Contractors who renovate brick facades rake out old mortar by hand from scaffolding. The work is slow, dusty and hard on the wrists. They need a mobile cartesian gantry that two people can roll to a wall, that is raised to the work, and that rakes the joints one patch at a time under an operator's eye.

The site provides anchors above and beside the wall, two fall-arrest lines, a 25 mm vacuum hose and one 230 V, 16 A socket. The tool is the trade's 6 mm mortar bit with M14 thread, run at 10,000 rpm with 0.75 N m. Joints are 10 mm wide. The machine works outdoors in dry weather, in mortar dust, at up to 35 °C. One stop button on the machine and one at the operator must cut all motion, which may return only after a reset.

| Target | Value |
|---|---|
| Volume | 10 a year |
| Build cost | at most 20,000 euros, without special tooling |
| Size, wheels turned any way | at most 2,300 wide, 1,000 deep, 2,000 mm high |
| Mass | at most 180 kg |
| Patch from one position | at least 1,000 wide x 650 mm high |
| Raking depth | 25 mm |
| Force at the bit | 200 N sideways or down, 150 N back from the wall |
| Payload at the tool | 4 kg |
| Speed along, up, into the wall | 150, 80, 40 mm/s |
| Bit's sideways movement under 100 N | at most 2 mm, or it cuts brick |
| Lift | 6 m |
| Tilt while standing on its wheels | 10 degrees |
| Power drawn | at most 3,100 W |

The designer's answer:

Directions: x along the wall, y into it, z up. The frame's front face is y = 0. Sizes are in mm.

**What the bit asks of the machine**

1. **Load cases.** The bit pushes 200 N sideways or down while it stands far out from its guides. Raking pushes the machine off the wall with 150 N. I plan for 161 kg, the sum of my estimates by group. My first budget was 140 kg.

**Getting it up the wall**

2. **Ropes, not a lift.** A lifting platform for this load and 6 m would itself weigh far more than 180 kg. Winches on the frame use the site's anchors. Two hoist ropes would let the frame swing about the line between them, so there are three: two in front at y = -40 and one behind at y = 515. With the centre of mass near y = 279, the rear rope carries 1,579 N x 319 / 555 = 910 N. Its drive is limited to 45 N m, which gives 1,320 N on the full drum (radius 34).

3. **Two side ropes and four rollers.** Hanging alone, the frame would be pushed off by the bit. Two side winches hold 300 N each. With the ropes 30 degrees to the wall they press with 2 x 300 x sin 30° = 300 N, twice the bit's push. The 80 mm rollers set the wall plane at y = 650.

4. **Slot profile, bolted.** A welded frame needs a jig, and its rail seats need machining afterwards. At ten a year that works against the cost aim. Aluminium 40 series profile is sawn to length, and its slots take rails, racks, winches and boxes. The frame is 1,800 x 1,240 x 500, with 5 mm gussets at the corners.

**Standing on castors**

5. **The trolley is deeper than the frame.** Gantry and rear hoist sit on the wall side. The trolley's long beams are 580 apart, which puts the rear castors' axes at y = 560. At worst a wheel trails inward to y = 500. With the carriage up, the slide out and 4 kg at the bit, the tipping angle is atan((500 - 294) / 1,084) = 10.8 degrees. Rear castors at y = 480 would leave about 7. The trolley's rear screw heads still end 26 short of the wall.

**Keeping a tall beam square**

6. **X: two racks and one shaft.** The upright beam is 1,160 long and runs on two rails. Driven only at the bottom, 200 N at the top of the patch would rack it with 200 x 0.91 = 182 N m. A second motor would need its own drive, and the beam would skew if one stalled. One motor turns a 15 mm shaft with a 50-tooth pinion at each end, which costs less. The racks have 318 teeth of module 1.5, or 1,498.5 mm, so stock 1.5 m lengths serve.

7. **Z: a heavy beam and a screw.** With the slide out, the bit is 304 from the beam's middle. 200 N sideways twists the beam with 61 N m, so it is the 40 x 80 section with solid lips and corners. A belt could drop the head if it tore. A 16 x 5 ball screw with a spring-applied brake holds it when power is cut.

**Keeping the bit in the joint**

8. **Y: four blocks.** The bit is 222 in front of the blocks' middle, so 200 N gives 44 N m. One block on each rail would take this as a moment. Two blocks on each rail, 120 apart, take it as a couple: 44 / 0.12 / 2 = 183 N, plus 50 N of direct load.

9. **A spindle on rubber, between stops.** A rigid clamp would pass the chatter into the guides. Each of two clamps sits on a rubber mount, and aluminium stops allow it 0.25 any way. At the tip that is 0.25 + 0.5 x 100 / 120 = 0.7. With 0.5 of play it would be 0.5 + 100 / 120 = 1.3, and under 100 N the bit would stray 2.4 before any play in the gears, more than the 2 allowed.

**What each axis needs and gets**

10. All three axes use the same 2 N m closed-loop stepper, so there is one spare to keep.

| Axis | Needed | Available, rated |
|---|---|---|
| X | 200 N + 38 kg x 2 m/s² = 276 N | 1.5 N m x 10 / 0.0375 m x 0.83 = 332 N |
| Z | 200 N + 17 kg x (9.81 + 2) m/s² = 401 N | 0.45 N m x 2π / 0.005 m x 0.9 = 509 N |
| Y | 150 N | 0.2 N m x 2π / 0.004 m x 0.9 = 283 N |

At the motor's peak the X reducer gives 2 x 20 = 40 N m before losses, of its 44. The Z and Y currents are set low so that a stalled screw spares bumpers and bearings. X and Z switches trip 12 before the bumpers; X stops in 0.15² / (2 x 2) = 0.006 m.

**Power, heat and cables**

11. The control box holds the 48 V and 24 V supplies, the inverter, the computer and the safety relay. The winches have their own 24 V supply in a second box. Both stop buttons lie in series and drop the contactor; the brakes then close. A 25 m³/h filter fan carries 8.4 W/K, so 130 W of heat warms the control box by 16 K.

12. Two cable chains lead to the head, one for X and one for Z. Motor, spindle and sensor cables and two 6 mm coolant hoses run through them. A loop behind the spindle gives the Y travel its slack.

**Making ten a year**

- Profiles: sawn, drilled, and tapped in their own cores.
- Flat plates and panels: laser-cut. The winch plate has one bend for the rope guide's shelf.
- Bearing blocks, carriage and slide: milled from 6061, mostly from two sides. Edge holes take one more clamping.
- Gears: turned and hobbed from C45. Spacers: turned.
- Dust hood, gear guards and cable guides: nylon powder printing, which needs no mould.
- Bought: winches, castors, guides, racks, screws, motors, reducer, brake, spindle, cooler, sensors, chains, enclosures and the operator's pendant.

**Order of assembly**

1. Slide the nuts into each profile before its ends are closed.
2. Build the trolley and fit the castors. Add the frame, wall arms, X rails and racks.
3. On the bench, fit the cross shaft to the beam. Press each bearing ring by itself between a sleeve and an anvil, so that no force passes through the balls. Tighten the steady block last, when the shaft runs in both end caps.
4. Hang the beam on its blocks. Add the Z screw with brake and motor, then the X drive.
5. Set the clamps' stops on the slide with a 0.25 feeler gauge. Add carriage, Y drive, slide, spindle and sensors.
6. Add the top rails, chains, winches and boxes. Lay cables and hoses, earth the panels, frame and beam, set the winch limits, and test stops and brakes.

**Service.** Each winch comes off with its plate by four M8 screws. The bit unscrews, and one M4 screw frees the dust hood's slit collar.

**Check against the brief**

| Target | Verdict |
|---|---|
| Volume | Met: no piece needs a mould or die |
| Cost | Not costed. Stock profile, one motor type, one X motor and no tooling serve it; price the list of pieces before release |
| Size | Met: about 2,130 x 920 with the castors turned outward, 1,818 high |
| Mass | Not shown: an estimated 161 kg and some 4 kg of cables leave only 15 kg. Add up the model's pieces, then weigh the first machine. At 5 % rolling drag two people push it with 81 N on level ground |
| Patch | Met: 1,160 x 765 between the switches |
| Depth | Met: the bit's 6 mm part is 33 long, and its tip passes the wall plane by 45 |
| Forces, payload | Met for the drives, as above. With the frame hanging, to be tested: a front rope may fall to an estimated 65 N. First work out ropes and rollers with the bit at each corner of the patch |
| Speeds | Met on paper: motors at 382, 960 and 600 rpm |
| Movement under 100 N | Missed along the wall as drawn, even if the frame stands still: with the head at mid-height, about 1.0 from beam and guides, 0.1 from twist in the cross shaft, and up to 0.7 if the mounts reach their stops: 1.8 in all. Play adds up to 0.12 at the racks and 0.24 x 37.5 / 19.5 = 0.46 in the spur gears, 2.4 with the rest. Set these gears closer, choose a reducer with little play, and work out what the frame adds, which gives too on the ropes. Reducer and frame may add 0.08 together; if they add more, the beam must be made stiffer. Measure it on the ropes, and whether the narrow stops pass more chatter to the guides |
| Lift | Met: the outer three layers of 14 turns hold 14 x 2π x (34 + 29 + 24) mm = 7.7 m of rope |
| Tilt | Not shown: an estimated 10.4 degrees at worst, away from the wall with the slide in. The margin is thin: roll it with the carriage down, and find the true centre of mass by weighing at the castors, level and tilted. If it falls short, the front ones must move forward |
| Power | Not shown, only 50 W under by estimate: winches 790, drives 600, spindle 785 / 0.75 = 1,050 and logic 150 W, all at once and through supplies of 85 % efficiency, draw 3,050 W. Measure it; a lock that keeps the hoists off while the spindle runs isn't in the model yet, and would save 22.3 x 24 / 0.85 = 630 W |
| Bit, vacuum hose | Met: M14 nose, 10,000 rpm, 0.75 N m, 25 mm spigot |
| Fall-arrest lines | Eyes provided; to be proof-loaded, once each plate and its two M8 screws are worked out for the lines' peak force |
| Dust and heat | To be tested: the control box's vents are only IP54, and at full power its heat may reach (600 + 1,050 + 150) x 0.15 / 0.85 = 318 W, not 130: 38 K, or 73 °C inside. It needs a larger fan, or a closed heat exchanger that keeps the dust out too |
| Stops and reset | To be tested. Stop and reset buttons are on the control box and on the operator's pendant, which plugs into its socket. The pendant is bought and packed with every machine, on 15 m of cable, because the socket hangs up to 7.8 m high. The model and its list of pieces leave it out, so it must be ordered besides. Its stop lies in both channels of the safety relay, so nothing moves while it is unplugged. One contactor alone cuts the winches' power: should it weld, they stay live. A second in series must be added |

Other trade-offs: without locks on its castors it couldn't be left on a slope. All four lock wheel and swivel, because on a steep slope the uphill pair carries too little to hold it alone. At 10 degrees the tyres need a grip of tan 10° = 0.18 of the load, which rubber gives on dry ground. Each pedal passes 22 below the screws under the trolley and ends 150 above the floor, which leaves a boot's toe almost 90 under the beams. Roll the last stretch straight at the wall: the wheels and pedals then trail away from it, and the front pedals are reached from the front, the rear ones from the ends. Against the wall the rear castors can't swivel all round, because a wheel turned back would reach y = 720, and its pedal y = 750.

design.py (build123d, millimetres) builds the pieces and their assembly, and ends with product, the parts list, where each made piece names the folder of its shop programs. Its other words: bodies: what moves as one, the first standing still; joins: how the copies of a body hold; joints: a tree, each at 0 in the pose drawn; stops: copies that meet at the end of a range; loops: pins that close a linkage; couples: gears, screws, belts and cables; cables: drawn only; order: each copy with the way it comes from, and how far; show: about six seconds of the product at work; yearly: how many are made in a year; spec: the ratings, loads, sizes and flows of such a product; drives: what moves each axis; tools: tool points with their payload; unit: two parts of one bought reducer or screw. Part 1 of 5:

FILE: design.py
"""Mobile cartesian gantry that rakes the mortar joints of a brick facade.

A frame of slot profile on a castor trolley carries five rope winches, two enclosures and three axes:
X along the wall (two racks, one cross shaft), Z up the beam and Y into the wall (ball screws).
It works hanging: three ropes carry it, and two side ropes draw its rollers against the wall. The castors lock wheel and swivel, and only
bring it there; on them it stands a tilt of 10 degrees. On site two fall-arrest lines hook into the hanger plates, a vacuum hose goes on the
dust hood, and the operator's pendant plugs into the ground socket. Screws in what turns or shakes are set in threadlocker.
"""
import math
from contextlib import contextmanager
from functools import cache, partial
from itertools import accumulate, pairwise
from typing import NamedTuple

from build123d import *


RIGHT, BACK, UP = Vector(1, 0, 0), Vector(0, 1, 0), Vector(0, 0, 1)
LEFT, FRONT, DOWN = -RIGHT, -BACK, -UP
SIDES = (-1, 1)

# ---------------------------------------------------------------- screws and holes
PITCH = {3: 0.5, 4: 0.7, 5: 0.8, 6: 1.0, 8: 1.25, 12: 1.0, 14: 2.0, 16: 1.5, 22: 1.5}
TAP_DRILL = {3: 2.5, 4: 3.3, 5: 4.2, 6: 5.0, 8: 6.8}
CLEARANCE = {3: 3.4, 4: 4.5, 5: 5.5, 6: 6.6, 8: 9.0}
COUNTERBORE = {4: 8, 5: 10, 8: 15}
CAP_HEAD = {3: (5.5, 2.5), 4: (7, 3), 5: (8.5, 4), 6: (10, 5), 8: (13, 6)}  # ISO 4762: head, key
NUTS = {4: (7, 3.2), 6: (10, 5.2)}  # ISO 4032: across flats, height
BUTTON_HEAD = {4: (7.6, 2.2, 2.5), 5: (9.5, 2.75, 3), 8: (14, 4.4, 5)}  # ISO 7380: head, height, key
SCREW_LENGTHS = (6, 8, 10, 12, 16, 20, 25, 30, 35, 40, 45, 50, 55, 60, 110)
LEAD_IN = 0.5


class Bore(NamedTuple):
    at: Vector  # its mouth
    out: Vector  # the way the mouth looks
    d: float
    depth: float
    kind: str  # through, flat (floor), seat (bored, with a lead-in), tap, blind tap


def clear(points, out, size, depth, sink=0):
    """Clearance holes for screws of that size, counterbored sink deep."""
    holes = [Bore(Vector(p), out, CLEARANCE[size], depth, "through") for p in points]
    return holes + [Bore(Vector(p), out, COUNTERBORE[size], sink, "flat") for p in points if sink]


def tapped(points, out, size, depth, blind=True):
    return [Bore(Vector(p), out, size, depth, "blind tap" if blind else "tap") for p in points]


def bored(at, out, d, depth, kind="seat"):
    return [Bore(Vector(at), out, d, depth, kind)]


def grid(across, along, z=0, x=0, y=0):
    """The four corners of a hole pattern about (x, y)."""
    return [(x + i * across / 2, y + j * along / 2, z) for i in SIDES for j in SIDES]


def mirrored(half):
    """A closed outline from its right half, given from the bottom up."""
    return half + [(-x, *rest) for x, *rest in reversed(half)]


# ---------------------------------------------------------------- slot profiles
class Series(NamedTuple):
    grid: float
    slot: float  # opening
    lip: float
    skin: float
    cavity: float  # half its width
    depth: float
    web: float  # step of the diagonal web
    core: float
    radius: float


S40 = Series(40, 8.2, 4.3, 1.6, 10.2, 12.5, 1.3, 6.8, 4)  # 40 series, slot 8, light; core for M8
S40_HEAVY = S40._replace(skin=S40.lip, web=2.8)  # the same outside with solid lips and corners, for the beam that the bit twists
S20 = Series(20, 6.2, 1.8, 1.8, 5.5, 6.1, 1.1, 4.2, 1.5)  # 20 series, slot 6; core for M5
P = S40.grid
HALF = P / 2


class Bar(NamedTuple):
    series: Series
    cells: int  # side by side along X; the bar runs along Z from 0
    length: float
    holes: list = []


def crossing(stations, size=8, series=S40, cells=(0,)):
    return clear([(x, series.grid / 2, z) for z in stations for x in cells], BACK, size, series.grid)


def core_taps(length, ends, cells=(0,)):
    return [hole for end in ends for hole in tapped([(x, 0, length * (end > 0)) for x in cells], UP * end, 8, 22)]


# ---------------------------------------------------------------- frame; y = 0 is its front face
WIDTH, HEIGHT, DEPTH = 1800, 1240, 500
TROLLEY_LENGTH, TROLLEY_Z = 1890, 240
TROLLEY_DEPTH = 580  # between its long beams: it reaches behind the frame against tipping, and stays short of the wall
BOTTOM = TROLLEY_Z + 2 * P
TOP = BOTTOM + HEIGHT
POST_X, INNER_X = WIDTH / 2 - HALF, WIDTH / 2 - P
FRONT_Y, REAR_Y = HALF, DEPTH - HALF
LOW_Z, HIGH_Z = BOTTOM + HALF, TOP - HALF
END_BEAM_X = TROLLEY_LENGTH / 2 - HALF
CASTOR_PLATE, CASTOR_HOLES = (135, 110, 4), (105, 80)  # standard plate of a 200 mm castor
CASTOR_X, CROSS_BEAM_X = END_BEAM_X - CASTOR_HOLES[0] / 2, END_BEAM_X - CASTOR_HOLES[0]
REAR_CASTOR_Y = TROLLEY_DEPTH + HALF - CASTOR_HOLES[1] / 2
WHEEL_D, WHEEL_WIDTH, TRAIL = 200, 48, 60
# The pedal that locks wheel and swivel, (y, z) from the swivel's top: it ends low enough for a toe to get under the trolley's beams
PEDAL_WIDTH, PEDAL_OUTLINE = 36, [(-190, -90), (-157, -90), (-117, -34), (-45, -34), (-45, -31), (-119, -31), (-159, -87), (-190, -87)]
TREAD_GROOVES, TREAD_GROOVE = (-13, -4.5, 4.5, 13), (2, 3.5)  # places across the tyre; width, depth
CASTOR_TURNS = {(-1, FRONT_Y): 12, (1, FRONT_Y): 15, (-1, REAR_CASTOR_Y): 12, (1, REAR_CASTOR_Y): 8}
GUSSET_LEG, GUSSET_T, GUSSET_SCREWS = 140, 5, (60, 120)
BRACKET_LEG, BRACKET_WIDTH, BRACKET_T = 38, 36, 5
STUB_LENGTH = 100
CHAIN_STUB_X, CHAIN_STUB_LENGTH = -73, 280

GUSSET_OUTLINE = [(P, 0), (GUSSET_LEG, 0, 2), (GUSSET_LEG, P, 2), (P, GUSSET_LEG, 2), (0, GUSSET_LEG, 2), (0, P), (P, P, 2)]
GUSSET_POINTS = [(s, HALF) for s in GUSSET_SCREWS] + [(HALF, s) for s in GUSSET_SCREWS]
GUSSET_HOLES = clear([(*p, GUSSET_T) for p in GUSSET_POINTS], UP, 8, GUSSET_T)

# Wall arms: (x, z, front end); each holds the frame off the wall on a roller
SHORT_ARM_LENGTH = 330
WALL_ARMS = [(-INNER_X + HALF, 560, DEPTH - SHORT_ARM_LENGTH), (-INNER_X + HALF, 1490, DEPTH - SHORT_ARM_LENGTH), (POST_X + P, 470, 0), (POST_X + P, TOP + HALF, 0)]
ROLLER_D, ROLLER_WIDTH, ROLLER_SLEEVE, ROLLER_AT = 80, 25, 30, (130, -100)
ROLLER_PLATE_T, ROLLER_PLATE_PITCH = 8, 60
ROLLER_PLATE_OUTLINE = [(-75, 15, 5), (-75, -15, 5), (100, -125, 10), (145, -125, 10), (145, -75, 10), (15, -32, 5), (15, 15, 5)]
ROLLER_PLATE_HOLES = clear([(x, y, ROLLER_PLATE_T) for x, y in ((0, 0), (-ROLLER_PLATE_PITCH, 0), ROLLER_AT)], UP, 8, ROLLER_PLATE_T)

# Winch plate: X toward the motor, Y toward the fairlead, the winch on Z = 0
WINCH_PLATE, WINCH_PLATE_T, WINCH_PLATE_BEND = (190, 130), 4, 4
WINCH_SCREWS, WINCH_FEET = (165, 100), 80
DRUM_X, DRUM_Z, DRUM_WIDTH, DRUM_D, ROPE_D, ROPE_R = -10, 52, 80, 84, 5, 34
WINCH_MOTOR_D, WINCH_END, WINCH_STUD, STUD_LUG = 78, 215, (207, 43, 8), (22, 1)  # stud: station, shoulder, thread; its lug: length, thickness
WINCH_RIBS, WINCH_CAP_SCREWS = (-60, -20, 20, 60), 52
TIE_ROD_AT, TIE_ROD_D = (36, 83), 7
SHELF_Y, SHELF_WIDTH, SHELF_REACH, ROPE_WINDOW = 70, 136, 60, (80, 20)
# The fairlead stands in line with the rope, which leaves the drum 16 to 35 above the plate and bends by 5 degrees at most
FAIRLEAD_Z, FAIRLEAD_SCREWS, FAIRLEAD_EARS, FAIRLEAD_DEPTH = 26, 104, (83, 34), 62
# An encoder counts each drum's turns, and a strain sensor on each plate weighs its rope
ENCODER, ENCODER_SCREWS, ENCODER_BORE, ENCODER_MAGNET, SENSOR_TAB = (36, 12), 46, 12, (8, 2.5), 2.5
LOAD_SENSOR, LOAD_SENSOR_SCREWS, LOAD_SENSOR_Y = (64, 14, 8), 52, -56.5
SPACER_D, SPACER_SHORT, SPACER_LONG = 16, 5, 10
LAMP_BOX, LAMP_BOX_SCREWS, LAMP_BOX_TAB = (84, 50, 30), 96, 2.5
HOIST_X = (-INNER_X + HALF + WINCH_SCREWS[0] / 2, 657.5)
REAR_WINCH_X, REAR_WINCH_Z, SIDE_WINCH_Z = 60, 1700, 835
# The rear hoist stands on two posts behind a rail on edge, so that the weight lies well inside the triangle of the ropes
HANGER_T, HANGER_WIDTH, HANGER_EYE, HANGER_EYE_Z, WINCH_POST_LENGTH = 10, 36, 16, 62, 250
WINCH_RAIL_Y, WINCH_POST_Y = DEPTH + HANGER_T + HALF, DEPTH + HANGER_T + P + HALF
LAMPS = {"Short lamp": (390, 335), "Long lamp": (945, 530)}  # lower end, length
LAMP_SECTION, LAMP_TAB = (25, 24), (20, 2)

HANGER_OUTLINE = mirrored([(HANGER_WIDTH / 2, 2 - P, 3), (HANGER_WIDTH / 2, HANGER_EYE_Z + HANGER_WIDTH / 2 + 2, 14)])
HANGER_HOLES = clear([(0, s * HALF, HANGER_T) for s in SIDES], UP, 8, HANGER_T) + bored((0, HANGER_EYE_Z, HANGER_T), UP, HANGER_EYE, HANGER_T, "through")
DRUM_ENDS = (DRUM_X - DRUM_WIDTH / 2, DRUM_X + DRUM_WIDTH / 2)
ENCODER_X, DRUM_JOURNAL = DRUM_ENDS[0] - 12, 8.9
ENCODER_POINTS = [(ENCODER_X, 0, DRUM_Z + s * ENCODER_SCREWS / 2) for s in SIDES]
LOAD_SENSOR_POINTS = [(DRUM_X + s * LOAD_SENSOR_SCREWS / 2, LOAD_SENSOR_Y, 0) for s in SIDES]
WINCH_FOOT_POINTS = [(DRUM_X, s * WINCH_FEET / 2, 0) for s in SIDES]
WINCH_PLATE_HOLES = clear(grid(*WINCH_SCREWS) + WINCH_FOOT_POINTS, UP, 8, WINCH_PLATE_T)
WINCH_PLATE_TAPS = tapped([(x, y, -WINCH_PLATE_T) for x, y, _ in [(s * LAMP_BOX_SCREWS / 2, 0, 0) for s in SIDES] + LOAD_SENSOR_POINTS], DOWN, 4, WINCH_PLATE_T, blind=False)
SHELF_HOLES = clear([(DRUM_X + s * FAIRLEAD_SCREWS / 2, SHELF_Y, FAIRLEAD_Z) for s in SIDES], FRONT, 8, WINCH_PLATE_T)
WINCH_TAPS = tapped(WINCH_FOOT_POINTS, DOWN, 8, 13, blind=False) + tapped(ENCODER_POINTS, LEFT, 4, 9, blind=False)
FAIRLEAD_TAPS = tapped([(s * FAIRLEAD_SCREWS / 2, 0, 0) for s in SIDES], FRONT, 8, 9, blind=False)

# ---------------------------------------------------------------- size 15 profile rail with narrow blocks (HGR15, HGH15CA)
RAIL, RAIL_PITCH, RAIL_SEAT, RAIL_MARGIN = 15, 60, 9.7, 20
BLOCK_LENGTH, BLOCK_STEEL, BLOCK_WIDTH, BLOCK_FOOT, BLOCK_TOP, BLOCK_HOLES = 61.4, 39.4, 34, 4.3, 28, 26
BUMPER_D, BUMPER_HEIGHT, BUMPER_SEAT = 16, 12, 8
REACH_OF_BLOCK = (BLOCK_LENGTH + BUMPER_D) / 2
BLOCK_TAPS = tapped(grid(BLOCK_HOLES, BLOCK_HOLES, BLOCK_TOP), UP, 4, 6, blind=False)
SWITCH, SWITCH_REACH, SWITCH_FOOT, SWITCH_SCREWS = (50, 18, 12), 40, (44, 12, 3), 32  # reach: from its screws to its sensing face
# Steel flags pass 3 in front of the end switches and trip them this far before the bumpers: X and Z stop in 6 and 2 at 2 m/s2
RUN_OUT, FLAG_WIDTH, FLAG_T, FLAG_SCREWS = 12, 14, 5, 14
SHORT_FLAG, LONG_FLAG = (-40, 24), (-14, 176)  # their ends, from between their screws
SWITCH_POINTS = [(0, s * SWITCH_SCREWS / 2, 0) for s in SIDES]
FLAG_TAPS = tapped([(s * FLAG_SCREWS / 2, 0, FLAG_T) for s in SIDES], UP, 4, FLAG_T, blind=False)

# ---------------------------------------------------------------- NEMA 23 motors, brake, lanterns and bearings
MOTOR_SQUARE, MOTOR_LENGTH, MOTOR_FLANGE = 57, 95, 5
MOTOR_HOLES, MOTOR_PILOT, MOTOR_SHAFT, SHAFT_FLAT = 47.14, (38.1, 1.6), (8, 21), (0.5, 18)
MOTOR_SOCKET = (MOTOR_SQUARE / 2 + 8, 0, 15 - MOTOR_LENGTH)
BRAKE_LENGTH = 35
LANTERN_HEIGHT, LANTERN_FLOOR, LANTERN_HOLE, LANTERN_WINDOW = 50, 5, 18, (12, 36)
COUPLING_D, COUPLING_LENGTH, COUPLING_FROM, COUPLING_SCREWS = 30, 33, 15, (7, 23)
LOCKNUTS = {12: (19, 8), 8: (14, 6.5)}  # RN12 and RN8: square, height
SLEEVE_LENGTH, SCREW_END = 6, 27  # above the fixed bearings
BEARINGS = {"6002": (15, 20.4, 32, 9), "7001": (12, 17.1, 28, 8), "6000": (10, 15.1, 26, 8), "708": (8, 12.5, 22, 7)}  # bore, inner ring, outside, width
MOTOR_POINTS = grid(MOTOR_HOLES, MOTOR_HOLES)
MOTOR_OUTLINE = mirrored([(MOTOR_SQUARE / 2, -MOTOR_SQUARE / 2, 3), (MOTOR_SQUARE / 2, MOTOR_SQUARE / 2, 3)])
LANTERN_WINDOW_Z = SLEEVE_LENGTH + LANTERN_WINDOW[1] / 2
LANTERN_HOLES = (bored((0, 0, LANTERN_HEIGHT), UP, MOTOR_PILOT[0], LANTERN_HEIGHT - LANTERN_FLOOR) + bored((0, 0, 0), DOWN, LANTERN_HOLE, LANTERN_FLOOR, "through")
                 + clear(grid(MOTOR_HOLES, MOTOR_HOLES, LANTERN_HEIGHT), UP, 5, LANTERN_HEIGHT))

# ---------------------------------------------------------------- X axis
BEAM_X, BEAM_BOTTOM, BEAM_LENGTH = -593, 331, 1160
BEAM_TOP = BEAM_BOTTOM + BEAM_LENGTH
X_RAIL_FROM, X_RAIL_HOLES, X_BLOCK_SPREAD, X_PLATE_T = -795, 26, 58, 20
X_RAIL_SCREWS, X_STOP_HOLES = (1, 3, 6, 9, 12, 15, 18, 21, 25), (0, 23)  # the right bumpers stop the head short of the wall arm and the gusset
X_RAIL_Y = DEPTH - P
X_PLATE_Y = X_RAIL_Y - BLOCK_TOP
BEAM_REAR = X_PLATE_Y - X_PLATE_T
BEAM_Y, BEAM_FRONT = BEAM_REAR - HALF, BEAM_REAR - P
X_STOPS = [X_RAIL_FROM + RAIL_MARGIN + k * RAIL_PITCH for k in X_STOP_HOLES]
X_RANGE = [round(stop - side * (X_BLOCK_SPREAD + REACH_OF_BLOCK) - BEAM_X, 1) for side, stop in zip(SIDES, X_STOPS)]
# A rack under each rear member and a cross shaft behind the beam keep the beam square
MODULE, PINION_TEETH, BACKLASH, PRESSURE_ANGLE = 1.5, 50, 0.12, 20
PINION_R, TOOTH_PITCH = MODULE * PINION_TEETH / 2, MODULE * math.pi
PINION_BOSS, PINION_WIDTH, PINION_HUB, PINION_LENGTH, PINION_PIN = (20, 1), 14, 28, 29, 23
RACK_TEETH, RACK_TEETH_LEFT, RACK_WIDTH, RACK_BACK, RACK_SCREWS = 318, 38, 15, 15.5, range(50, 1451, 200)
SHAFT_D, SHAFT_OFF, PIN_D, PIN_LENGTH = 15, 23, 5, 26
SHAFT_Y = BEAM_REAR + SHAFT_OFF
CAP_T, CAP_TAIL = 11, 44
SHAFT_FLOAT = 1  # the shaft hangs on its top bearing; the lower pinion stands this far off the lower one
SHAFT_FROM, SHAFT_LENGTH = BEAM_BOTTOM - CAP_T - PINION_LENGTH - SHAFT_FLOAT, BEAM_LENGTH + 2 * (CAP_T + PINION_LENGTH) + SHAFT_FLOAT
PINION_GUARD, PINION_GUARD_GAP = (42.5, -60, 23, 34, 19.2), 1.5  # half its width, front, end of its roof, end of its cheeks, height
PINION_GUARD_POINTS = [(s * 34, -53, CAP_T) for s in SIDES]
SHAFT_CHANNEL = (20, 7)
STEADY_Z, STEADY_T, STEADY_DEPTH, STEADY_SCREW_Z, DRIVE_PLATE_T, DRIVE_PLATE_SCREWS = 1398, 22, 43, -15.5, 8, 64
# Two spur gears bring the reducer's torque to the cross shaft; their guard keeps the grease in
SHAFT_TEETH, DRIVE_TEETH, GEAR_LENGTH, GEAR_PIN = 26, 52, 26, 20
GEAR_CENTRES, GEAR_Z = MODULE * (SHAFT_TEETH + DRIVE_TEETH) / 2, STEADY_Z + DRIVE_PLATE_T + 4
GUARD_HALF, GUARD_FRONT, GUARD_HEIGHT, GUARD_WALL, GUARD_BOSS = 45, -21, 34, 2, 10
GUARD_POINTS = [(s * (GUARD_HALF + GUARD_BOSS / 2 - 1), 14, DRIVE_PLATE_T) for s in SIDES]
REDUCER, REDUCER_PILOT, REDUCER_HOLES, REDUCER_SHAFT, REDUCER_RATIO = (60, 82), (40, 3), 49.5, (14, 38), 20
REDUCER_KEY, KEY_PROUD = (5, 12, 37), 2  # DIN 6885 5 x 5 x 25: width, from, to
KEYWAY_TO = REDUCER_SHAFT[0] / 2 + KEY_PROUD + 0.3
X_FLAG_AT = (53, 26)
X_SWITCH_X = [BEAM_X + end + tip + side * (X_FLAG_AT[0] - RUN_OUT) for side, end, tip in zip(SIDES, X_RANGE, (SHORT_FLAG[0], LONG_FLAG[1]))]
JUNCTION_BOX, JUNCTION_AT, JUNCTION_SCREWS = (52, 90, 40), (BEAM_X - 12, 1504), (1466, 1483)

X_BLOCK_POINTS = [p for s in SIDES for p in grid(BLOCK_HOLES, BLOCK_HOLES, X_PLATE_T, s * X_BLOCK_SPREAD)]
X_BLOCK_SINK = 9
LOWER_PLATE_BEAM, UPPER_PLATE_BEAM = grid(P, 22, y=46), grid(P, 22, y=76)
LOWER_PLATE_OUTLINE = mirrored([(27, -7, 6), (27, -19, 2), (78, -19, 3), (78, 20, 3), (P, 50, 6), (P, 68, 3)])
UPPER_PLATE_OUTLINE = mirrored([(78, -18.5, 3), (78, 55, 3), (P, 75, 6), (P, 98, 3)])
PINION_WINDOW = mirrored([(18, 5, 6), (18, 18, 1), (44, 18, 6), (44, 53, 6)])
X_FLAG_POINTS = [(side * X_FLAG_AT[0] + hole.at.X, X_FLAG_AT[1], X_PLATE_T) for side in SIDES for hole in FLAG_TAPS]
LOWER_PLATE_HOLES = clear(X_BLOCK_POINTS + X_FLAG_POINTS, UP, 4, X_PLATE_T, X_BLOCK_SINK) + clear(LOWER_PLATE_BEAM, DOWN, 8, X_PLATE_T)
UPPER_PLATE_HOLES = clear(X_BLOCK_POINTS, UP, 4, X_PLATE_T, X_BLOCK_SINK) + clear(UPPER_PLATE_BEAM, DOWN, 8, X_PLATE_T)
CAP_POINTS = [(s * HALF, -SHAFT_OFF - HALF, CAP_T) for s in SIDES]
CAP_SINK, CAP_SEAT = 5, BEARINGS["6002"][2] - 0.02  # the outer ring is pressed in
CAP_OUTLINE = mirrored([(P, -SHAFT_OFF - P, 4), (P, -SHAFT_OFF - 7, 2), (CAP_TAIL / 2, -SHAFT_OFF - 7, 6), (CAP_TAIL / 2, CAP_TAIL / 2, 18)])
CAP_HOLES = (bored((0, 0, CAP_T), UP, CAP_SEAT, BEARINGS["6002"][3]) + bored((0, 0, 0), DOWN, 25, 2, "through") + clear(CAP_POINTS, UP, 8, CAP_T, CAP_SINK)
             + tapped(PINION_GUARD_POINTS, UP, 4, CAP_T, blind=False))
STEADY_OUTLINE = mirrored([(P, -SHAFT_OFF, 1), (P, STEADY_DEPTH - SHAFT_OFF, 3)])
DRIVE_PLATE_POINTS = [(s * DRIVE_PLATE_SCREWS / 2, 0, 0) for s in SIDES]
STEADY_HOLES = (bored((0, 0, 0), UP, *BEARINGS["6002"][2:]) + bored((0, 0, -STEADY_T), DOWN, 25, STEADY_T - 9, "through") + tapped(DRIVE_PLATE_POINTS, UP, 6, 14)
                + clear([(s * HALF, STEADY_DEPTH - SHAFT_OFF, STEADY_SCREW_Z) for s in SIDES], BACK, 6, STEADY_DEPTH))
GUARD_OUTLINE = mirrored([(GUARD_HALF, GUARD_FRONT, 1), (GUARD_HALF, GEAR_CENTRES + GUARD_HALF, 20)])
DRIVE_PLATE_OUTLINE = mirrored([(GUARD_HALF, GUARD_FRONT, 3), (GUARD_HALF + GUARD_BOSS, 4, 6), (GUARD_HALF + GUARD_BOSS, 22, 6), (GUARD_HALF, 36, 8), GUARD_OUTLINE[1]])
REDUCER_POINTS = grid(REDUCER_HOLES, REDUCER_HOLES, DRIVE_PLATE_T, y=GEAR_CENTRES)
DRIVE_PLATE_HOLES = (bored((0, GEAR_CENTRES, 0), DOWN, REDUCER_PILOT[0], DRIVE_PLATE_T) + bored((0, 0, 0), DOWN, 25, DRIVE_PLATE_T, "through")
                     + clear(DRIVE_PLATE_POINTS, DOWN, 6, DRIVE_PLATE_T)  # the play of these two screws sets the backlash
                     + clear(REDUCER_POINTS, UP, 5, DRIVE_PLATE_T) + tapped(GUARD_POINTS, UP, 4, DRIVE_PLATE_T, blind=False))
REDUCER_TAPS = tapped(grid(REDUCER_HOLES, REDUCER_HOLES), UP, 5, 10, blind=False) + tapped(grid(MOTOR_HOLES, MOTOR_HOLES, -REDUCER[1]), DOWN, 5, 12, blind=False)
SHAFT_HOLES = [Bore(Vector(0, SHAFT_D / 2, z), BACK, PIN_D, SHAFT_D, "through")
               for z in (PINION_LENGTH - PINION_PIN, GEAR_Z + GEAR_PIN - SHAFT_FROM, SHAFT_LENGTH - PINION_LENGTH + PINION_PIN)]
PINION_HOLES, SHAFT_GEAR_HOLES = [[Bore(Vector(0, PINION_HUB / 2, z), BACK, PIN_D, PINION_HUB, "through")] for z in (PINION_PIN, GEAR_PIN)]
DRIVE_GEAR_HOLES = tapped([(PINION_HUB / 2, 0, GEAR_PIN)], RIGHT, 5, PINION_HUB / 2 - REDUCER_SHAFT[0] / 2, blind=False)

# ---------------------------------------------------------------- Z axis
HEAD_Z, Z_RAIL_FROM, Z_RAIL_HOLES, Z_BLOCK_SPREAD = 560, 335, 18, 46
Z_RAIL_X = BEAM_X + P
CARRIAGE_X = Z_RAIL_X + BLOCK_TOP
Z_STOP_HOLES = (0, 16)  # the top bumper stops the head and its cables under the beam stub and the X chain
Z_STOPS = [Z_RAIL_FROM + RAIL_MARGIN + k * RAIL_PITCH for k in Z_STOP_HOLES]
Z_RANGE = [round(stop - side * (Z_BLOCK_SPREAD + REACH_OF_BLOCK) - HEAD_Z, 1) for side, stop in zip(SIDES, Z_STOPS)]
Z_SCREW_D, Z_LEAD, Z_SCREW_OFF = 16, 5, 30  # its lead
Z_NUT = (28, 42, 48, 40, 10)  # SFU1605: body, length, flange, across its flats, thickness
Z_NUT_POINTS = grid(26.9, 26.9)  # on its 38 mm circle
Z_SCREW_X, Z_SCREW_Y = CARRIAGE_X - Z_NUT[3] / 2, BEAM_FRONT - Z_SCREW_OFF
Z_BEARING_TOP, Z_BEARING_T, Z_FOOT_T, Z_EAR, Z_FOOT_EAR = 1370, 30, 20, 20, 15
Z_FOOT_TOP = BEAM_BOTTOM + Z_FOOT_T
BEAM_STUB_Z, BEAM_STUB_LENGTH, Z_BEARING_SCREW_Z = 1352, 212, 1347
Z_HOUSING, Z_HOUSING_SCREWS = (23, 24, 40), (38, 12)
SLOT_A, SLOT_B = BEAM_X - HALF - Z_SCREW_X, BEAM_X + HALF - Z_SCREW_X  # the beam's front slots, from the screw

Z_BEARING_OUTLINE = [(-38, -MOTOR_SQUARE / 2, 3), (MOTOR_SQUARE / 2, -MOTOR_SQUARE / 2, 3), (MOTOR_SQUARE / 2, Z_SCREW_OFF, 3), (SLOT_A - HALF, Z_SCREW_OFF, 1),
                     (SLOT_A - HALF, Z_SCREW_OFF - Z_EAR, 1), (-38, Z_SCREW_OFF - Z_EAR, 8)]
Z_BEARING_HOLES = (bored((0, 0, 0), UP, BEARINGS["7001"][2], 2 * BEARINGS["7001"][3]) + bored((0, 0, -Z_BEARING_T), DOWN, 22, 14, "through") + tapped(MOTOR_POINTS, UP, 5, 12)
                   + clear([(SLOT_A, Z_SCREW_OFF, BEAM_STUB_Z - Z_BEARING_TOP)], BACK, 8, Z_EAR) + tapped([(SLOT_B, Z_SCREW_OFF, Z_BEARING_SCREW_Z - Z_BEARING_TOP)], BACK, 8, 17))
Z_FOOT_OUTLINE = [(-18, -18, 14), (18, -18, 14), (18, Z_SCREW_OFF, 3), (SLOT_A - 12, Z_SCREW_OFF, 1), (SLOT_A - 12, Z_SCREW_OFF - Z_FOOT_EAR, 2), (-18, Z_SCREW_OFF - Z_FOOT_EAR, 3)]
Z_FOOT_HOLES = (bored((0, 0, 0), UP, BEARINGS["6000"][2], 9) + bored((0, 0, -Z_FOOT_T), DOWN, 22, Z_FOOT_T - 9, "through")
                + clear([(x, Z_SCREW_OFF, -Z_FOOT_T / 2) for x in (SLOT_A, SLOT_B)], BACK, 8, Z_FOOT_EAR))
Z_HOUSING_OUTLINE = [(-Z_HOUSING[0], -Z_HOUSING[1], 5), (Z_NUT[3] / 2, -Z_HOUSING[1], 1), (Z_NUT[3] / 2, Z_HOUSING[1], 1), (-Z_HOUSING[0], Z_HOUSING[1], 5)]
Z_HOUSING_POINTS = grid(*Z_HOUSING_SCREWS, y=-8)  # (y, z) from the screw and the head's middle
Z_HOUSING_HOLES = (bored((0, 0, Z_HOUSING[2] / 2), UP, Z_NUT[0], Z_HOUSING[2]) + tapped([(x, y, Z_HOUSING[2] / 2) for x, y, _ in Z_NUT_POINTS], UP, 5, 12)
                   + tapped([(Z_NUT[3] / 2, y, z) for y, z, _ in Z_HOUSING_POINTS], RIGHT, 5, 11))

# ---------------------------------------------------------------- Y axis and head; the carriage plate's X runs into the wall from the Z rail
CARRIAGE_T, CARRIAGE_SINK = 12, 5.5
Y_RAIL_X, Y_RAIL_FROM, Y_RAIL_LENGTH, Y_RAIL_MARGIN, Y_RAIL_SPREAD = CARRIAGE_X + CARRIAGE_T, 214, 368, 10, 42
Y_RAIL_TO = Y_RAIL_FROM + Y_RAIL_LENGTH
Y_RAIL_HOLES = [Y_RAIL_MARGIN + k * RAIL_PITCH for k in range(6)]  # the upper rail lies end for end
Y_BLOCK_Y = Y_RAIL_FROM + Y_RAIL_MARGIN + REACH_OF_BLOCK
Y_BLOCK_PITCH = 120  # two blocks on each rail take the bit's leverage; the screws of the second lie between the clamps
Y_RANGE = [0, round(Y_RAIL_LENGTH - Y_BLOCK_PITCH - 2 * (Y_RAIL_MARGIN + REACH_OF_BLOCK), 1)]
Y_SCREW_D, Y_LEAD, Y_SCREW_LENGTH, Y_SCREW_X = 12, 4, 228, Y_RAIL_X + 17  # the Y screw
Y_NUT = (22, 35, 42, 30, 8)  # SFU1204
Y_NUT_POINTS = grid(22.6, 22.6)  # at 45 degrees on its 32 mm circle
Y_BEARING_FACE, Y_BEARING_T, Y_BEARING_SCREWS = 190, 22, (-12, 0, 12)
CARRIAGE_FRONT = Y_BEARING_FACE + Y_BEARING_T
Y_HOUSING_Y, Y_HOUSING_LENGTH, Y_HOUSING_SCREWS = 244, 30, (32, 22)
Y_BEAM_FROM, Y_BEAM_LENGTH, Y_BEAM_SCREWS = 45, 270, (230, 300)
SLIDE_X, SLIDE_T, SLIDE_CHANNEL = Y_RAIL_X + BLOCK_TOP, 12, (Y_NUT[2] + 0.2, 4)
ARM_Y, ARM_Z, ARM_LENGTH = 270, 642, 235
HOME_SWITCH_AT, Z_FLAG_AT = (247, -101), (BEAM_REAR + SWITCH[2] / 2, 20)
Z_SWITCH_Z = [HEAD_Z + Z_FLAG_AT[1] + end + tip - side * RUN_OUT for side, end, tip in zip(SIDES, Z_RANGE, SHORT_FLAG)]
CABLE_GUIDE_T, CABLE_GUIDE_SEAT = 20, 5  # on both edges of the Y beam
CABLE_GUIDE_OUTLINE = [(-10, 0, 1), (10, 0, 1), (10, 24, 6), (26, 24, 6), (29, 4, 1), (34, 4, 1), (34, 30, 2), (24, 42, 2), (-10, 42, 3)]
CHAIN_ARM_LENGTH, CHAIN_ARM_Y, LINK_PLATE_T = 120, 115.5, 5
# Two clamps on a rubber mount each keep the bit's chatter out of the guides. Each lies between two stops, with a screw head in a hole of each,
# and can move by STOP_PLAY any way: the bit strays 0.7 at most, of the 2 that it has in a 10 mm joint, and the spindle is captive
MOUNT_D, MOUNT_HEIGHT, MOUNT_STUD, CLAMP_Y = 40, 20, 12, (325, 445)
ROLL_STOP, ROLL_STOP_SCREWS, ROLL_STOP_SINK, STOP_PLAY, STOP_PEG = (32, 16, 39), 20, 5.5, 0.25, 9  # peg: the screw's place above the clamp's base
CLAMP_LENGTH, CLAMP_BASE, CLAMP_R, CLAMP_LUG, CLAMP_SLIT, CLAMP_SCREWS = 40, 47, 40, (14, 56), 3, (47, 20)
SPINDLE_D, SPINDLE_LENGTH, SPINDLE_REAR, SPINDLE_NOSE = 65, 195, 275, (40, 12)
SPINDLE_COLLAR, SPINDLE_THREAD, BIT_HUB, BIT_D, BIT_REACH = 8, (14, 14), 22, 6, 33  # M14 fitting
SPINDLE_X = SLIDE_X + SLIDE_T + MOUNT_HEIGHT + CLAMP_BASE
BIT_SEAT = SPINDLE_LENGTH + SPINDLE_NOSE[1] + SPINDLE_COLLAR
TIP_Y = SPINDLE_REAR + BIT_SEAT + BIT_HUB + BIT_REACH
BIT_TAPS = tapped([(0, 0, 0)], DOWN, SPINDLE_THREAD[0], SPINDLE_THREAD[1] + 3, blind=False)
HOSE_FITTINGS, SPINDLE_PLUG, FITTING_LENGTH = [(-9, -17), (11, -13)], (-4, 16), 20
HOOD_D, HOOD_LENGTH, HOOD_WALL, HOOD_SPIGOT = 64, 40, 2.5, (25, 26, 58)  # spigot for the site's vacuum hose: diameter, station, reach
HOOD_COLLAR, HOOD_LUG, HOOD_SLIT, HOOD_SCREW_X = (50, 10), (36, 8), 1.5, 29.5  # slit collar: outside, length; its lugs: reach, half width
BRUSH_LENGTH, BRUSH_SEAT = 25, 3  # it meets the wall when the bit is 10 deep
SENSOR_POST_X, SENSOR_POST_FROM, SENSOR_POST_LENGTH = -296, 575, 132
SENSOR_AT, SENSOR_PLATE, SENSOR = (-289, 585), (122, 60, 3), (114, 54, 45)
SENSOR_PLUG_AT, SENSOR_PLUG_LENGTH = (17, -SENSOR[1] / 2, -SENSOR[2] / 2), 34
LASER, LASER_X, WALL_LASER_Y = (28, 40, 14), -465, 430
RANGE_SENSOR, RANGE_SENSOR_TILT, RANGE_SENSOR_HOOD, RANGE_SENSOR_DROP = (74, 68, 45), 10, 34, 45


def on_carriage(points, z=CARRIAGE_T):
    """(y, height above the head's middle) as points of the carriage plate."""
    return [(y - BEAM_Y, height, z) for y, height, *_ in points]


CARRIAGE_OUTLINE = [(y - BEAM_Y, height, r) for y, height, r in [
    (CARRIAGE_FRONT, -112, 4), (272, -112, 4), (292, -70, 8), (415, -70, 4), (435, -52, 8), (Y_RAIL_TO, -52, 3), (Y_RAIL_TO, 52, 3), (435, 52, 8), (415, 70, 4),
    (373, 70, 2), (373, 48, 3), (305, 48, 6), (292, 104, 4), (248, 104, 4), (CARRIAGE_FRONT, 52, 4)]]
Z_BLOCK_POINTS = [p for s in SIDES for p in grid(BLOCK_HOLES, BLOCK_HOLES, CARRIAGE_T, y=s * Z_BLOCK_SPREAD)]
Z_BLOCK_SINK = 5
Y_BEAM_POINTS = on_carriage([(y, s * 30) for y in Y_BEAM_SCREWS for s in SIDES])
CARRIAGE_NUT_POINTS = on_carriage([(Z_SCREW_Y + y, z) for y, z, _ in Z_HOUSING_POINTS])
Y_RAIL_POINTS = {s: [(Y_RAIL_FROM + (h if s < 0 else Y_RAIL_LENGTH - h), s * Y_RAIL_SPREAD) for h in Y_RAIL_HOLES] for s in SIDES}
Z_FLAG_POINTS = on_carriage([(Z_FLAG_AT[0], Z_FLAG_AT[1] + hole.at.X) for hole in FLAG_TAPS])
HOME_SWITCH_POINTS = on_carriage([(HOME_SWITCH_AT[0] + y, HOME_SWITCH_AT[1]) for _, y, _ in SWITCH_POINTS])
CARRIAGE_HOLES = (clear(Z_BLOCK_POINTS + Z_FLAG_POINTS, UP, 4, CARRIAGE_T, Z_BLOCK_SINK) + clear(Y_BEAM_POINTS + CARRIAGE_NUT_POINTS, UP, 5, CARRIAGE_T, CARRIAGE_SINK)
                  + clear(on_carriage([(ARM_Y, ARM_Z - HEAD_Z)]), UP, 8, CARRIAGE_T) + tapped(on_carriage(Y_RAIL_POINTS[-1] + Y_RAIL_POINTS[1]), UP, 4, CARRIAGE_T, blind=False)
                  + tapped(HOME_SWITCH_POINTS, UP, 5, CARRIAGE_T, blind=False)
                  + tapped(on_carriage([(CARRIAGE_FRONT, h) for h in Y_BEARING_SCREWS], CARRIAGE_T / 2), LEFT, 4, 10))
Y_BEARING_POINTS = [(CARRIAGE_X + CARRIAGE_T / 2 - Y_SCREW_X, h, 0) for h in Y_BEARING_SCREWS]
Y_BEARING_SINK = 5
Y_BEARING_HOLES = (bored((0, 0, 0), UP, BEARINGS["708"][2], 2 * BEARINGS["708"][3]) + bored((0, 0, -Y_BEARING_T), DOWN, 18, 8, "through")
                   + tapped(MOTOR_POINTS, UP, 5, 12) + clear(Y_BEARING_POINTS, UP, 4, Y_BEARING_T, Y_BEARING_SINK))
Y_HOUSING_OUTLINE = mirrored([(Y_NUT[3] / 2, -Y_NUT[2] / 2, 1), (Y_NUT[3] / 2, Y_NUT[2] / 2, 1)])
Y_HOUSING_HOLES = (bored((0, 0, 0), UP, Y_NUT[0], Y_HOUSING_LENGTH) + tapped(Y_NUT_POINTS, UP, 4, 10)
                   + tapped([(Y_NUT[3] / 2, s * Y_HOUSING_SCREWS[0] / 2, -Y_HOUSING_SCREWS[1]) for s in SIDES], RIGHT, 4, 10))
SLIDE_ENDS, SLIDE_WIDTH = (-26, 205), 120
SLIDE_OUTLINE = [(x, side * s * SLIDE_WIDTH / 2, 4) for side, x in zip(SIDES, SLIDE_ENDS) for s in SIDES]
Y_BLOCK_POINTS = [p for x in (0, Y_BLOCK_PITCH) for s in SIDES for p in grid(BLOCK_HOLES, BLOCK_HOLES, SLIDE_T, x, s * Y_RAIL_SPREAD)]
SLIDE_NUT_POINTS = [(Y_HOUSING_Y + Y_HOUSING_SCREWS[1] - Y_BLOCK_Y, s * Y_HOUSING_SCREWS[0] / 2, SLIDE_T) for s in SIDES]
MOUNT_POINTS = [(y - Y_BLOCK_Y, 0, SLIDE_T) for y in CLAMP_Y]
ROLL_STOP_SPREAD = CLAMP_R + STOP_PLAY + ROLL_STOP[1] / 2
ROLL_STOP_POINTS = [p for x, _, _ in MOUNT_POINTS for p in grid(ROLL_STOP_SCREWS, 2 * ROLL_STOP_SPREAD, x=x)]
SLIDE_HOLES = clear(Y_BLOCK_POINTS + SLIDE_NUT_POINTS, UP, 4, SLIDE_T) + clear(MOUNT_POINTS, UP, 8, SLIDE_T) + clear(ROLL_STOP_POINTS, DOWN, 5, SLIDE_T, ROLL_STOP_SINK)
ROLL_STOP_OUTLINE = mirrored([(ROLL_STOP[0] / 2, -ROLL_STOP[1] / 2, 2), (ROLL_STOP[0] / 2, ROLL_STOP[1] / 2, 2)])
ROLL_STOP_HOLES = (tapped([(s * ROLL_STOP_SCREWS / 2, 0, 0) for s in SIDES], DOWN, 5, 16)
                   + bored((0, ROLL_STOP[1] / 2, MOUNT_HEIGHT + STOP_PEG), BACK, CAP_HEAD[5][0] + 2 * STOP_PLAY, ROLL_STOP[1], "through"))
CLAMP_OUTLINE = [(-CLAMP_BASE, -CLAMP_R, 2), (-CLAMP_LUG[0], -CLAMP_R, 11), (-CLAMP_LUG[0], -CLAMP_LUG[1], 2), (CLAMP_LUG[0], -CLAMP_LUG[1], 2), (CLAMP_LUG[0], -CLAMP_R),
                 (CLAMP_R, -CLAMP_R, 14), (CLAMP_R, CLAMP_R, 30), (-CLAMP_BASE, CLAMP_R, 2)]
CLAMP_POINTS = [(CLAMP_LUG[0], -CLAMP_SCREWS[0], s * CLAMP_SCREWS[1] / 2) for s in SIDES]
CLAMP_HOLES = (bored((0, 0, CLAMP_LENGTH / 2), UP, SPINDLE_D, CLAMP_LENGTH) + clear(CLAMP_POINTS, RIGHT, 6, CLAMP_LUG[0]) + tapped(CLAMP_POINTS, RIGHT, 6, 2 * CLAMP_LUG[0] + 3, blind=False)
               + tapped([(-CLAMP_BASE, 0, 0)], LEFT, 8, CLAMP_BASE - SPINDLE_D / 2 + 1, blind=False))
CLAMP_PEGS = [hole for s in SIDES for hole in tapped([(STOP_PEG - CLAMP_BASE, s * CLAMP_R, 0)], BACK * s, 5, 12)]
MOUNT_TAPS = tapped([(0, 0, 0)], DOWN, 8, 9, blind=False)
HOOD_SCREW_AT = Vector(HOOD_SCREW_X, HOOD_LUG[1], HOOD_COLLAR[1] / 2)
LINK_PLATE_M8, LINK_PLATE_M5 = [(-30, 0), (-55, 0)], [(0, -22), (0, 10)]
LINK_PLATE_OUTLINE = [(-67, -18, 4), (-22, -18, 4), (-9, -32, 4), (9, -32, 4), (9, 19, 4), (-67, 19, 4)]
LINK_PLATE_HOLES = clear([(*p, LINK_PLATE_T) for p in LINK_PLATE_M8], UP, 8, LINK_PLATE_T) + clear([(*p, LINK_PLATE_T) for p in LINK_PLATE_M5], UP, 5, LINK_PLATE_T)
SENSOR_POST_POINTS = [(SENSOR_POST_X - SENSOR_AT[0] + s * 10, 5, 0) for s in SIDES]
SENSOR_END_POINTS = [(s * 48, 14, 0) for s in SIDES]
SENSOR_PLATE_HOLES = clear(SENSOR_POST_POINTS + SENSOR_END_POINTS, DOWN, 5, SENSOR_PLATE[2])
SENSOR_PLATE_VENTS = [(x, y) for x in (-40, -32) for y in (-16, 2)]
SENSOR_TAPS = tapped(SENSOR_POST_POINTS + SENSOR_END_POINTS, UP, 5, 9, blind=False) + tapped([SENSOR_PLUG_AT], FRONT, 12, 9, blind=False)

# ---------------------------------------------------------------- cable chains
LINK_PITCH, LINK_HEIGHT, LINK_WIDTH, LINK_CHEEK, LINK_PIN, LINK_BAR, LINK_TURN = 45, 35, 73, 3.9, 8, (12, 3), 45
X_CHAIN_BACK, Z_CHAIN_BACK, END_BACK = 1, 3, 20  # how far a link bends the other way: the X chain carries itself; only its moving end gives more
CHAIN_END_LENGTH, CHAIN_END_HOLES, CHAIN_END_ACROSS, CHAIN_END_T = 62, (30, 52), 20, 3
CHAIN_SEAT = LINK_HEIGHT / 2 + CHAIN_END_T  # from the pins to the face that an end is screwed to
CHAIN_END_PAIR = [(CHAIN_END_HOLES[1], s * CHAIN_END_ACROSS / 2) for s in SIDES]

X_CHAIN_Y, Z_CHAIN_X, Z_CHAIN_TOP = 200, BEAM_X - HALF - CHAIN_END_ACROSS / 2, 1172
HOSE_D, HOSE_LAYER = 6, 8.5  # in the X chain the coolant hoses lie outside the cables
X_CHAIN_BENDS = [9, 30, 21, 14, 16, 22, 23, 20, 17, 9, 5, 3, 3, 2, 1, 1, 0, 0, 0, 0, 0, -16]  # at each pin, degrees
X_CHAIN_TAUT = [0, 0, 18, 36, 36, 36, 36, 18] + [0] * 14  # its loop once the upper run carries it
Z_CHAIN_BENDS = [0] * 15 + [180 / 7] * 7 + [0]

# ---------------------------------------------------------------- enclosures
BOX_WALL, BOX_FLOOR, BOX_BOSS, BOX_POST, LID_SEAT, PANEL_T = 4, 5, 8, 13, 10, 4
PANEL_RIM = 15  # of the window under each of the larger devices
SEAL_WASHERS = {5: (12, 1.5), 8: (16, 3)}  # under the screws through the floor: outside, thickness as squeezed
PANEL_TOP = BOX_FLOOR + BOX_BOSS + PANEL_T
GLAND_D, GLAND_THREAD, GLAND_LENGTH, GLAND_BORE = 16, 8, 25, 10  # M16 x 1.5; drawn open, without the seal that closes on the cable
WALL_NUTS = {16: (19, 3), 22: (27, 4)}  # across flats, height
DEVICE_EAR, DEVICE_LEDGE = (10, 2), (14, 22)
LID_RIM = (2, 6)
BEARER_X, BOX_RAIL_Y, BOX_RAIL_LENGTH = (-620, -120), (80, 440), (280, 1040)  # the front and the rear box rail
BOARD, BOARD_AT, STANDOFF, BOARD_PLUG_HEIGHT = (120, 80, 1.6), (50, 0), 8, 7
BOARD_HOLES = [(x, s * 36) for x in (-56, 0, 56) for s in SIDES]
BOARD_PLUGS = {"24 V": (-42, -32), "range": (-26, -32), "cooler": (-11.5, -32), "left": (17, -32), "right": (39, -32), "beam": (53, 0),
               "spindle": (-42, 32), "x": (-18, 32), "z": (16, 32), "y": (40, 32), "usb": (-54, 0)}
DIN_RAIL, DIN_RAIL_AT, DIN_RAIL_SCREWS = (220, 35, 7.5), (-140, 0), 204  # EN 60715 top-hat rail


class Enclosure(NamedTuple):
    at: tuple  # the middle of its underside
    size: tuple  # of the base
    lid: float
    panel: tuple
    feet: list
    screw: int
    glands: list  # (end, y, z)
    devices: list  # (piece, x, y, turn)
    earth: tuple  # the panel's earth screw, and the way its lug points


CONTROL_BOX = Enclosure((-353, 220, TOP + P), (600, 380, 182), 18, (560, 336), [(x + 353, y) for x in BEARER_X for y in (-135, 135)], 5,
                        [(1, y, z) for y in (-125, -85, -40, 10) for z in (40, 75, 110)] + [(1, 60, 110)],
                        [("Drive supply", -135, -106, 0), ("Logic supply", 80, -112, 0), ("Inverter", -175, 112, 180), ("Computer", -15, 108, 180),
                         ("Stepper drive", 135, 98, 90), ("Stepper drive", 178, 98, 90), ("Stepper drive", 221, 98, 90), ("Tilt sensor", 205, -150, 0)], (-20, 20, FRONT))
WINCH_BOX = Enclosure((650, 260, TOP + 2 * P), (300, 400, 77), 53, (260, 356), [(7.5, -180), (7.5, 180), (90, -180), (-90, 180)], 8,
                      [(-1, -160, 30), (-1, 155, 30), (1, -160, 56), (1, -135, 30), (1, -10, 30), (1, 40, 30), (1, 90, 30)],
                      [("Winch supply", -40, 0, -90), *[("Winch drive", 64, y, 0) for y in range(-145, 88, 58)], ("Winch controller", 64, 145, 0)], (-18, -162, RIGHT))
DEVICES = {"Drive supply": (225, 124, 41), "Logic supply": (159, 97, 30), "Inverter": (142, 85, 113), "Computer": (120, 115, 50), "Stepper drive": (118, 36, 76),
           "Winch supply": (278, 127, 84), "Winch drive": (55, 50, 45), "Winch controller": (55, 50, 30), "Tilt sensor": (40, 28, 26)}
DIN_DEVICES = {"Breaker": (-74, 36), "Contactor": (-31, 45), "Safety relay": (5, 22.5), "Terminal row": (38, 40), "Network switch": (75, 30)}  # place, width
DIN_DEVICE, DIN_SHOULDER = (80, 70), (32, 48)
PANEL_FITTING_D, BUTTON_DEPTH, INLET_DEPTH = 22, 40, 20
FITTINGS = {"Mains inlet": (-15, 135), "Stop button": (45, 150), "Reset button": (95, 150), "Ground socket": (140, 150)}  # on the left end
# The spindle's water cooler stands on the winch rail behind the control box, and carries off 200 W at 20 K
COOLER, COOLER_X, COOLER_FOOT, COOLER_FAN_D, COOLER_PORT = (275, 60, 130), -420, (16, 2), 112, (12, 22, 12)  # port: from the middle, height, length
COOLER_POINTS = [(s * (COOLER[0] + COOLER_FOOT[0]) / 2, 0, 0) for s in SIDES]
# A filter fan in the left end and an outlet filter in the back, each sealed by its own foamed gasket, carry off 130 W at 16 K
VENT_FLANGE, VENT_OPENING, VENT_SCREWS, VENT_Z = (120, 8), 92, 102, 118
VENTS = {"Filter fan": (Plane((-CONTROL_BOX.size[0] / 2, -100, VENT_Z), FRONT, LEFT), 62), "Outlet filter": (Plane((150, CONTROL_BOX.size[1] / 2, VENT_Z), LEFT, BACK), 19)}  # place, depth
VENT_TAPS = tapped(grid(VENT_SCREWS, VENT_SCREWS), DOWN, 4, 7, blind=False)
EARTH_AT, BEAM_EARTH_AT, LUG_LENGTH = (60, P, HIGH_Z), (BEAM_X + HALF, BEAM_FRONT, 1240), 18


def device_points(piece, x, y, turn):
    reach = DEVICES[piece][0] / 2 + DEVICE_EAR[0] / 2
    return [(x + s * reach * math.cos(math.radians(turn)), y + s * reach * math.sin(math.radians(turn)), PANEL_T) for s in SIDES]


def panel_points(box, z=0):
    return grid(box.panel[0] - 20, box.panel[1] - 20, z)


def lid_points(box, z=0):
    return grid(box.size[0] - 2 * BOX_POST, box.size[1] - 2 * BOX_POST, z)


def box_taps(box):
    return tapped(panel_points(box, BOX_FLOOR + BOX_BOSS), UP, 5, 9, blind=False) + tapped(lid_points(box, box.size[2]), UP, 5, 12, blind=False)


def gland_holes(box):
    return [Bore(Vector(end * box.size[0] / 2, y, z), RIGHT * end, GLAND_D + 0.2, BOX_WALL, "through") for end, y, z in box.glands]


def panel_holes(box):
    return (clear(panel_points(box, PANEL_T), UP, 5, PANEL_T) + tapped([p for device in box.devices for p in device_points(*device)], UP, 4, PANEL_T, blind=False)
            + tapped([(*box.earth[:2], PANEL_T)], UP, 5, PANEL_T, blind=False))


DIN_RAIL_POINTS = [(DIN_RAIL_AT[0] + s * DIN_RAIL_SCREWS / 2, DIN_RAIL_AT[1], PANEL_T) for s in SIDES]
BOARD_POINTS = [(BOARD_AT[0] + x, BOARD_AT[1] + y, PANEL_T) for x, y in BOARD_HOLES]
FITTING_HOLES = [Bore(Vector(-CONTROL_BOX.size[0] / 2, *p), LEFT, PANEL_FITTING_D + 0.3, BOX_WALL, "through") for p in FITTINGS.values()]
CONTROL_PANEL_HOLES = panel_holes(CONTROL_BOX) + tapped(DIN_RAIL_POINTS, UP, 4, PANEL_T, blind=False) + tapped(BOARD_POINTS, UP, 3, PANEL_T, blind=False)
WINCH_PANEL_HOLES = panel_holes(WINCH_BOX)

# ---------------------------------------------------------------- cutting list
PAIR = (-HALF, HALF)
TROLLEY_BEAM = Bar(S40, 2, TROLLEY_LENGTH, crossing((HALF, TROLLEY_LENGTH - HALF), cells=PAIR))
END_BEAM = Bar(S40, 2, TROLLEY_DEPTH, core_taps(TROLLEY_DEPTH, SIDES, PAIR))
CROSS_BEAM = Bar(S40, 2, TROLLEY_DEPTH)
UPRIGHT = Bar(S40, 1, HEIGHT, crossing([HALF]) + core_taps(HEIGHT, [1]))
LOWER_MEMBER = Bar(S40, 1, 2 * INNER_X, core_taps(2 * INNER_X, SIDES))
UPPER_MEMBER = Bar(S40, 1, 2 * INNER_X)
DEPTH_MEMBER = Bar(S40, 1, DEPTH, crossing((FRONT_Y, REAR_Y)))
SIDE_MEMBER = Bar(S40, 1, DEPTH, DEPTH_MEMBER.holes + tapped([(0, 0, DEPTH)], UP, 8, 18, blind=False))
SHORT_ARM = Bar(S40, 1, SHORT_ARM_LENGTH, crossing([SHORT_ARM_LENGTH - HALF]))
STUB = Bar(S40, 1, STUB_LENGTH)
CHAIN_STUB = Bar(S40, 1, CHAIN_STUB_LENGTH, crossing([HALF]))
WINCH_RAIL = Bar(S40, 2, WIDTH, crossing((HALF, WIDTH - HALF), cells=PAIR))
WINCH_POST = Bar(S40, 1, WINCH_POST_LENGTH, crossing((HALF, HALF + P)))
BOX_RAIL = Bar(S40, 1, BOX_RAIL_LENGTH[0], crossing((BOX_RAIL_LENGTH[0] - WIDTH / 2 + HOIST_X[1], BOX_RAIL_LENGTH[0] - HALF)))
REAR_BOX_RAIL = Bar(S40, 1, BOX_RAIL_LENGTH[1], crossing((BOX_RAIL_LENGTH[1] - WIDTH / 2 + HOIST_X[1], BOX_RAIL_LENGTH[1] - HALF)) + crossing([BOX_RAIL_LENGTH[1] - WIDTH / 2 + BEARER_X[1]], 5))
BEARER = Bar(S20, 2, DEPTH, clear([(HALF, 0, y) for y in (FRONT_Y, REAR_Y)], RIGHT, 5, P))
BEAM = Bar(S40_HEAVY, 2, BEAM_LENGTH, core_taps(BEAM_LENGTH, SIDES, PAIR) + crossing([BEAM_STUB_Z - BEAM_BOTTOM], cells=[-HALF]) + crossing([Z_BEARING_SCREW_Z - BEAM_BOTTOM], cells=[HALF]))
BEAM_STUB = Bar(S40, 1, BEAM_STUB_LENGTH, core_taps(BEAM_STUB_LENGTH, [-1]))
Y_BEAM = Bar(S20, 4, Y_BEAM_LENGTH)
CHAIN_ARM = Bar(S40, 1, CHAIN_ARM_LENGTH)
SENSOR_ARM = Bar(S40, 1, ARM_LENGTH, core_taps(ARM_LENGTH, [-1]))
SENSOR_POST = Bar(S20, 2, SENSOR_POST_LENGTH, crossing((SENSOR_AT[1] + 5 - SENSOR_POST_FROM, ARM_Z - SENSOR_POST_FROM), 5, S20, (-10, 10)))


# ================================================================ features
CUT = Mode.SUBTRACT
STANDING = (Align.CENTER, Align.CENTER, Align.MIN)


def outline(corners):
    """A face through corners (x, y) or (x, y, radius)."""
    with BuildSketch() as sketch:
        Polygon(*[corner[:2] for corner in corners], align=None)
        for x, y, *radius in corners:
            if radius:
                fillet(sketch.vertices().sort_by_distance((x, y, 0))[0], radius[0])
    return sketch.sketch


def rectangle(width, height, radius):
    return mirrored([(width / 2, -height / 2, radius), (width / 2, height / 2, radius)])


def prism(corners, start, end, plane=Plane.XY, mode=Mode.ADD):
    extrude(plane.offset(start) * outline(corners), end - start, dir=plane.z_dir, mode=mode)


def turn(corners, plane=Plane.XY, mode=Mode.ADD):
    """Revolves (radius, height) corners about the plane's normal."""
    revolve(plane * (Plane.XZ * outline(corners)), Axis(plane.origin, plane.z_dir), mode=mode)


def block(x0, x1, y0, y1, z0, z1, mode=Mode.ADD):
    with Locations(((x0 + x1) / 2, (y0 + y1) / 2, (z0 + z1) / 2)):
        Box(abs(x1 - x0), abs(y1 - y0), abs(z1 - z0), mode=mode)


def rod(at, way, d, length, mode=Mode.ADD):
    with Locations(Plane(at, z_dir=way)):
        Cylinder(d / 2, length, align=STANDING, mode=mode)


def hexagon(across_flats, start, end, plane=Plane.XY, mode=Mode.ADD):
    r = across_flats / math.sqrt(3)
    prism([(r * math.cos(k * math.pi / 3), r * math.sin(k * math.pi / 3)) for k in range(6)], start, end, plane, mode)


def drill(holes):
    for at, out, d, depth, kind in holes:
        rod(at, -out, d, depth, CUT)
        if kind == "blind tap":
            rod(at, -out, TAP_DRILL[d], depth + 2 * PITCH[d], CUT)
        if kind == "seat":
            turn([(0, 0), (0, -LEAD_IN), (d / 2, -LEAD_IN), (d / 2 + LEAD_IN, 0)], Plane(at, z_dir=out), CUT)


def plate(corners, start, end, holes):
    with BuildPart() as piece:
        prism(corners, start, end)
        drill(holes)
    return piece.part


def sleeve(outside, bore, length):
    with BuildPart() as piece:
        edge = 0.3
        turn([(bore / 2, 0), (outside / 2 - edge, 0), (outside / 2, edge), (outside / 2, length - edge), (outside / 2 - edge, length), (bore / 2, length)])
    return piece.part
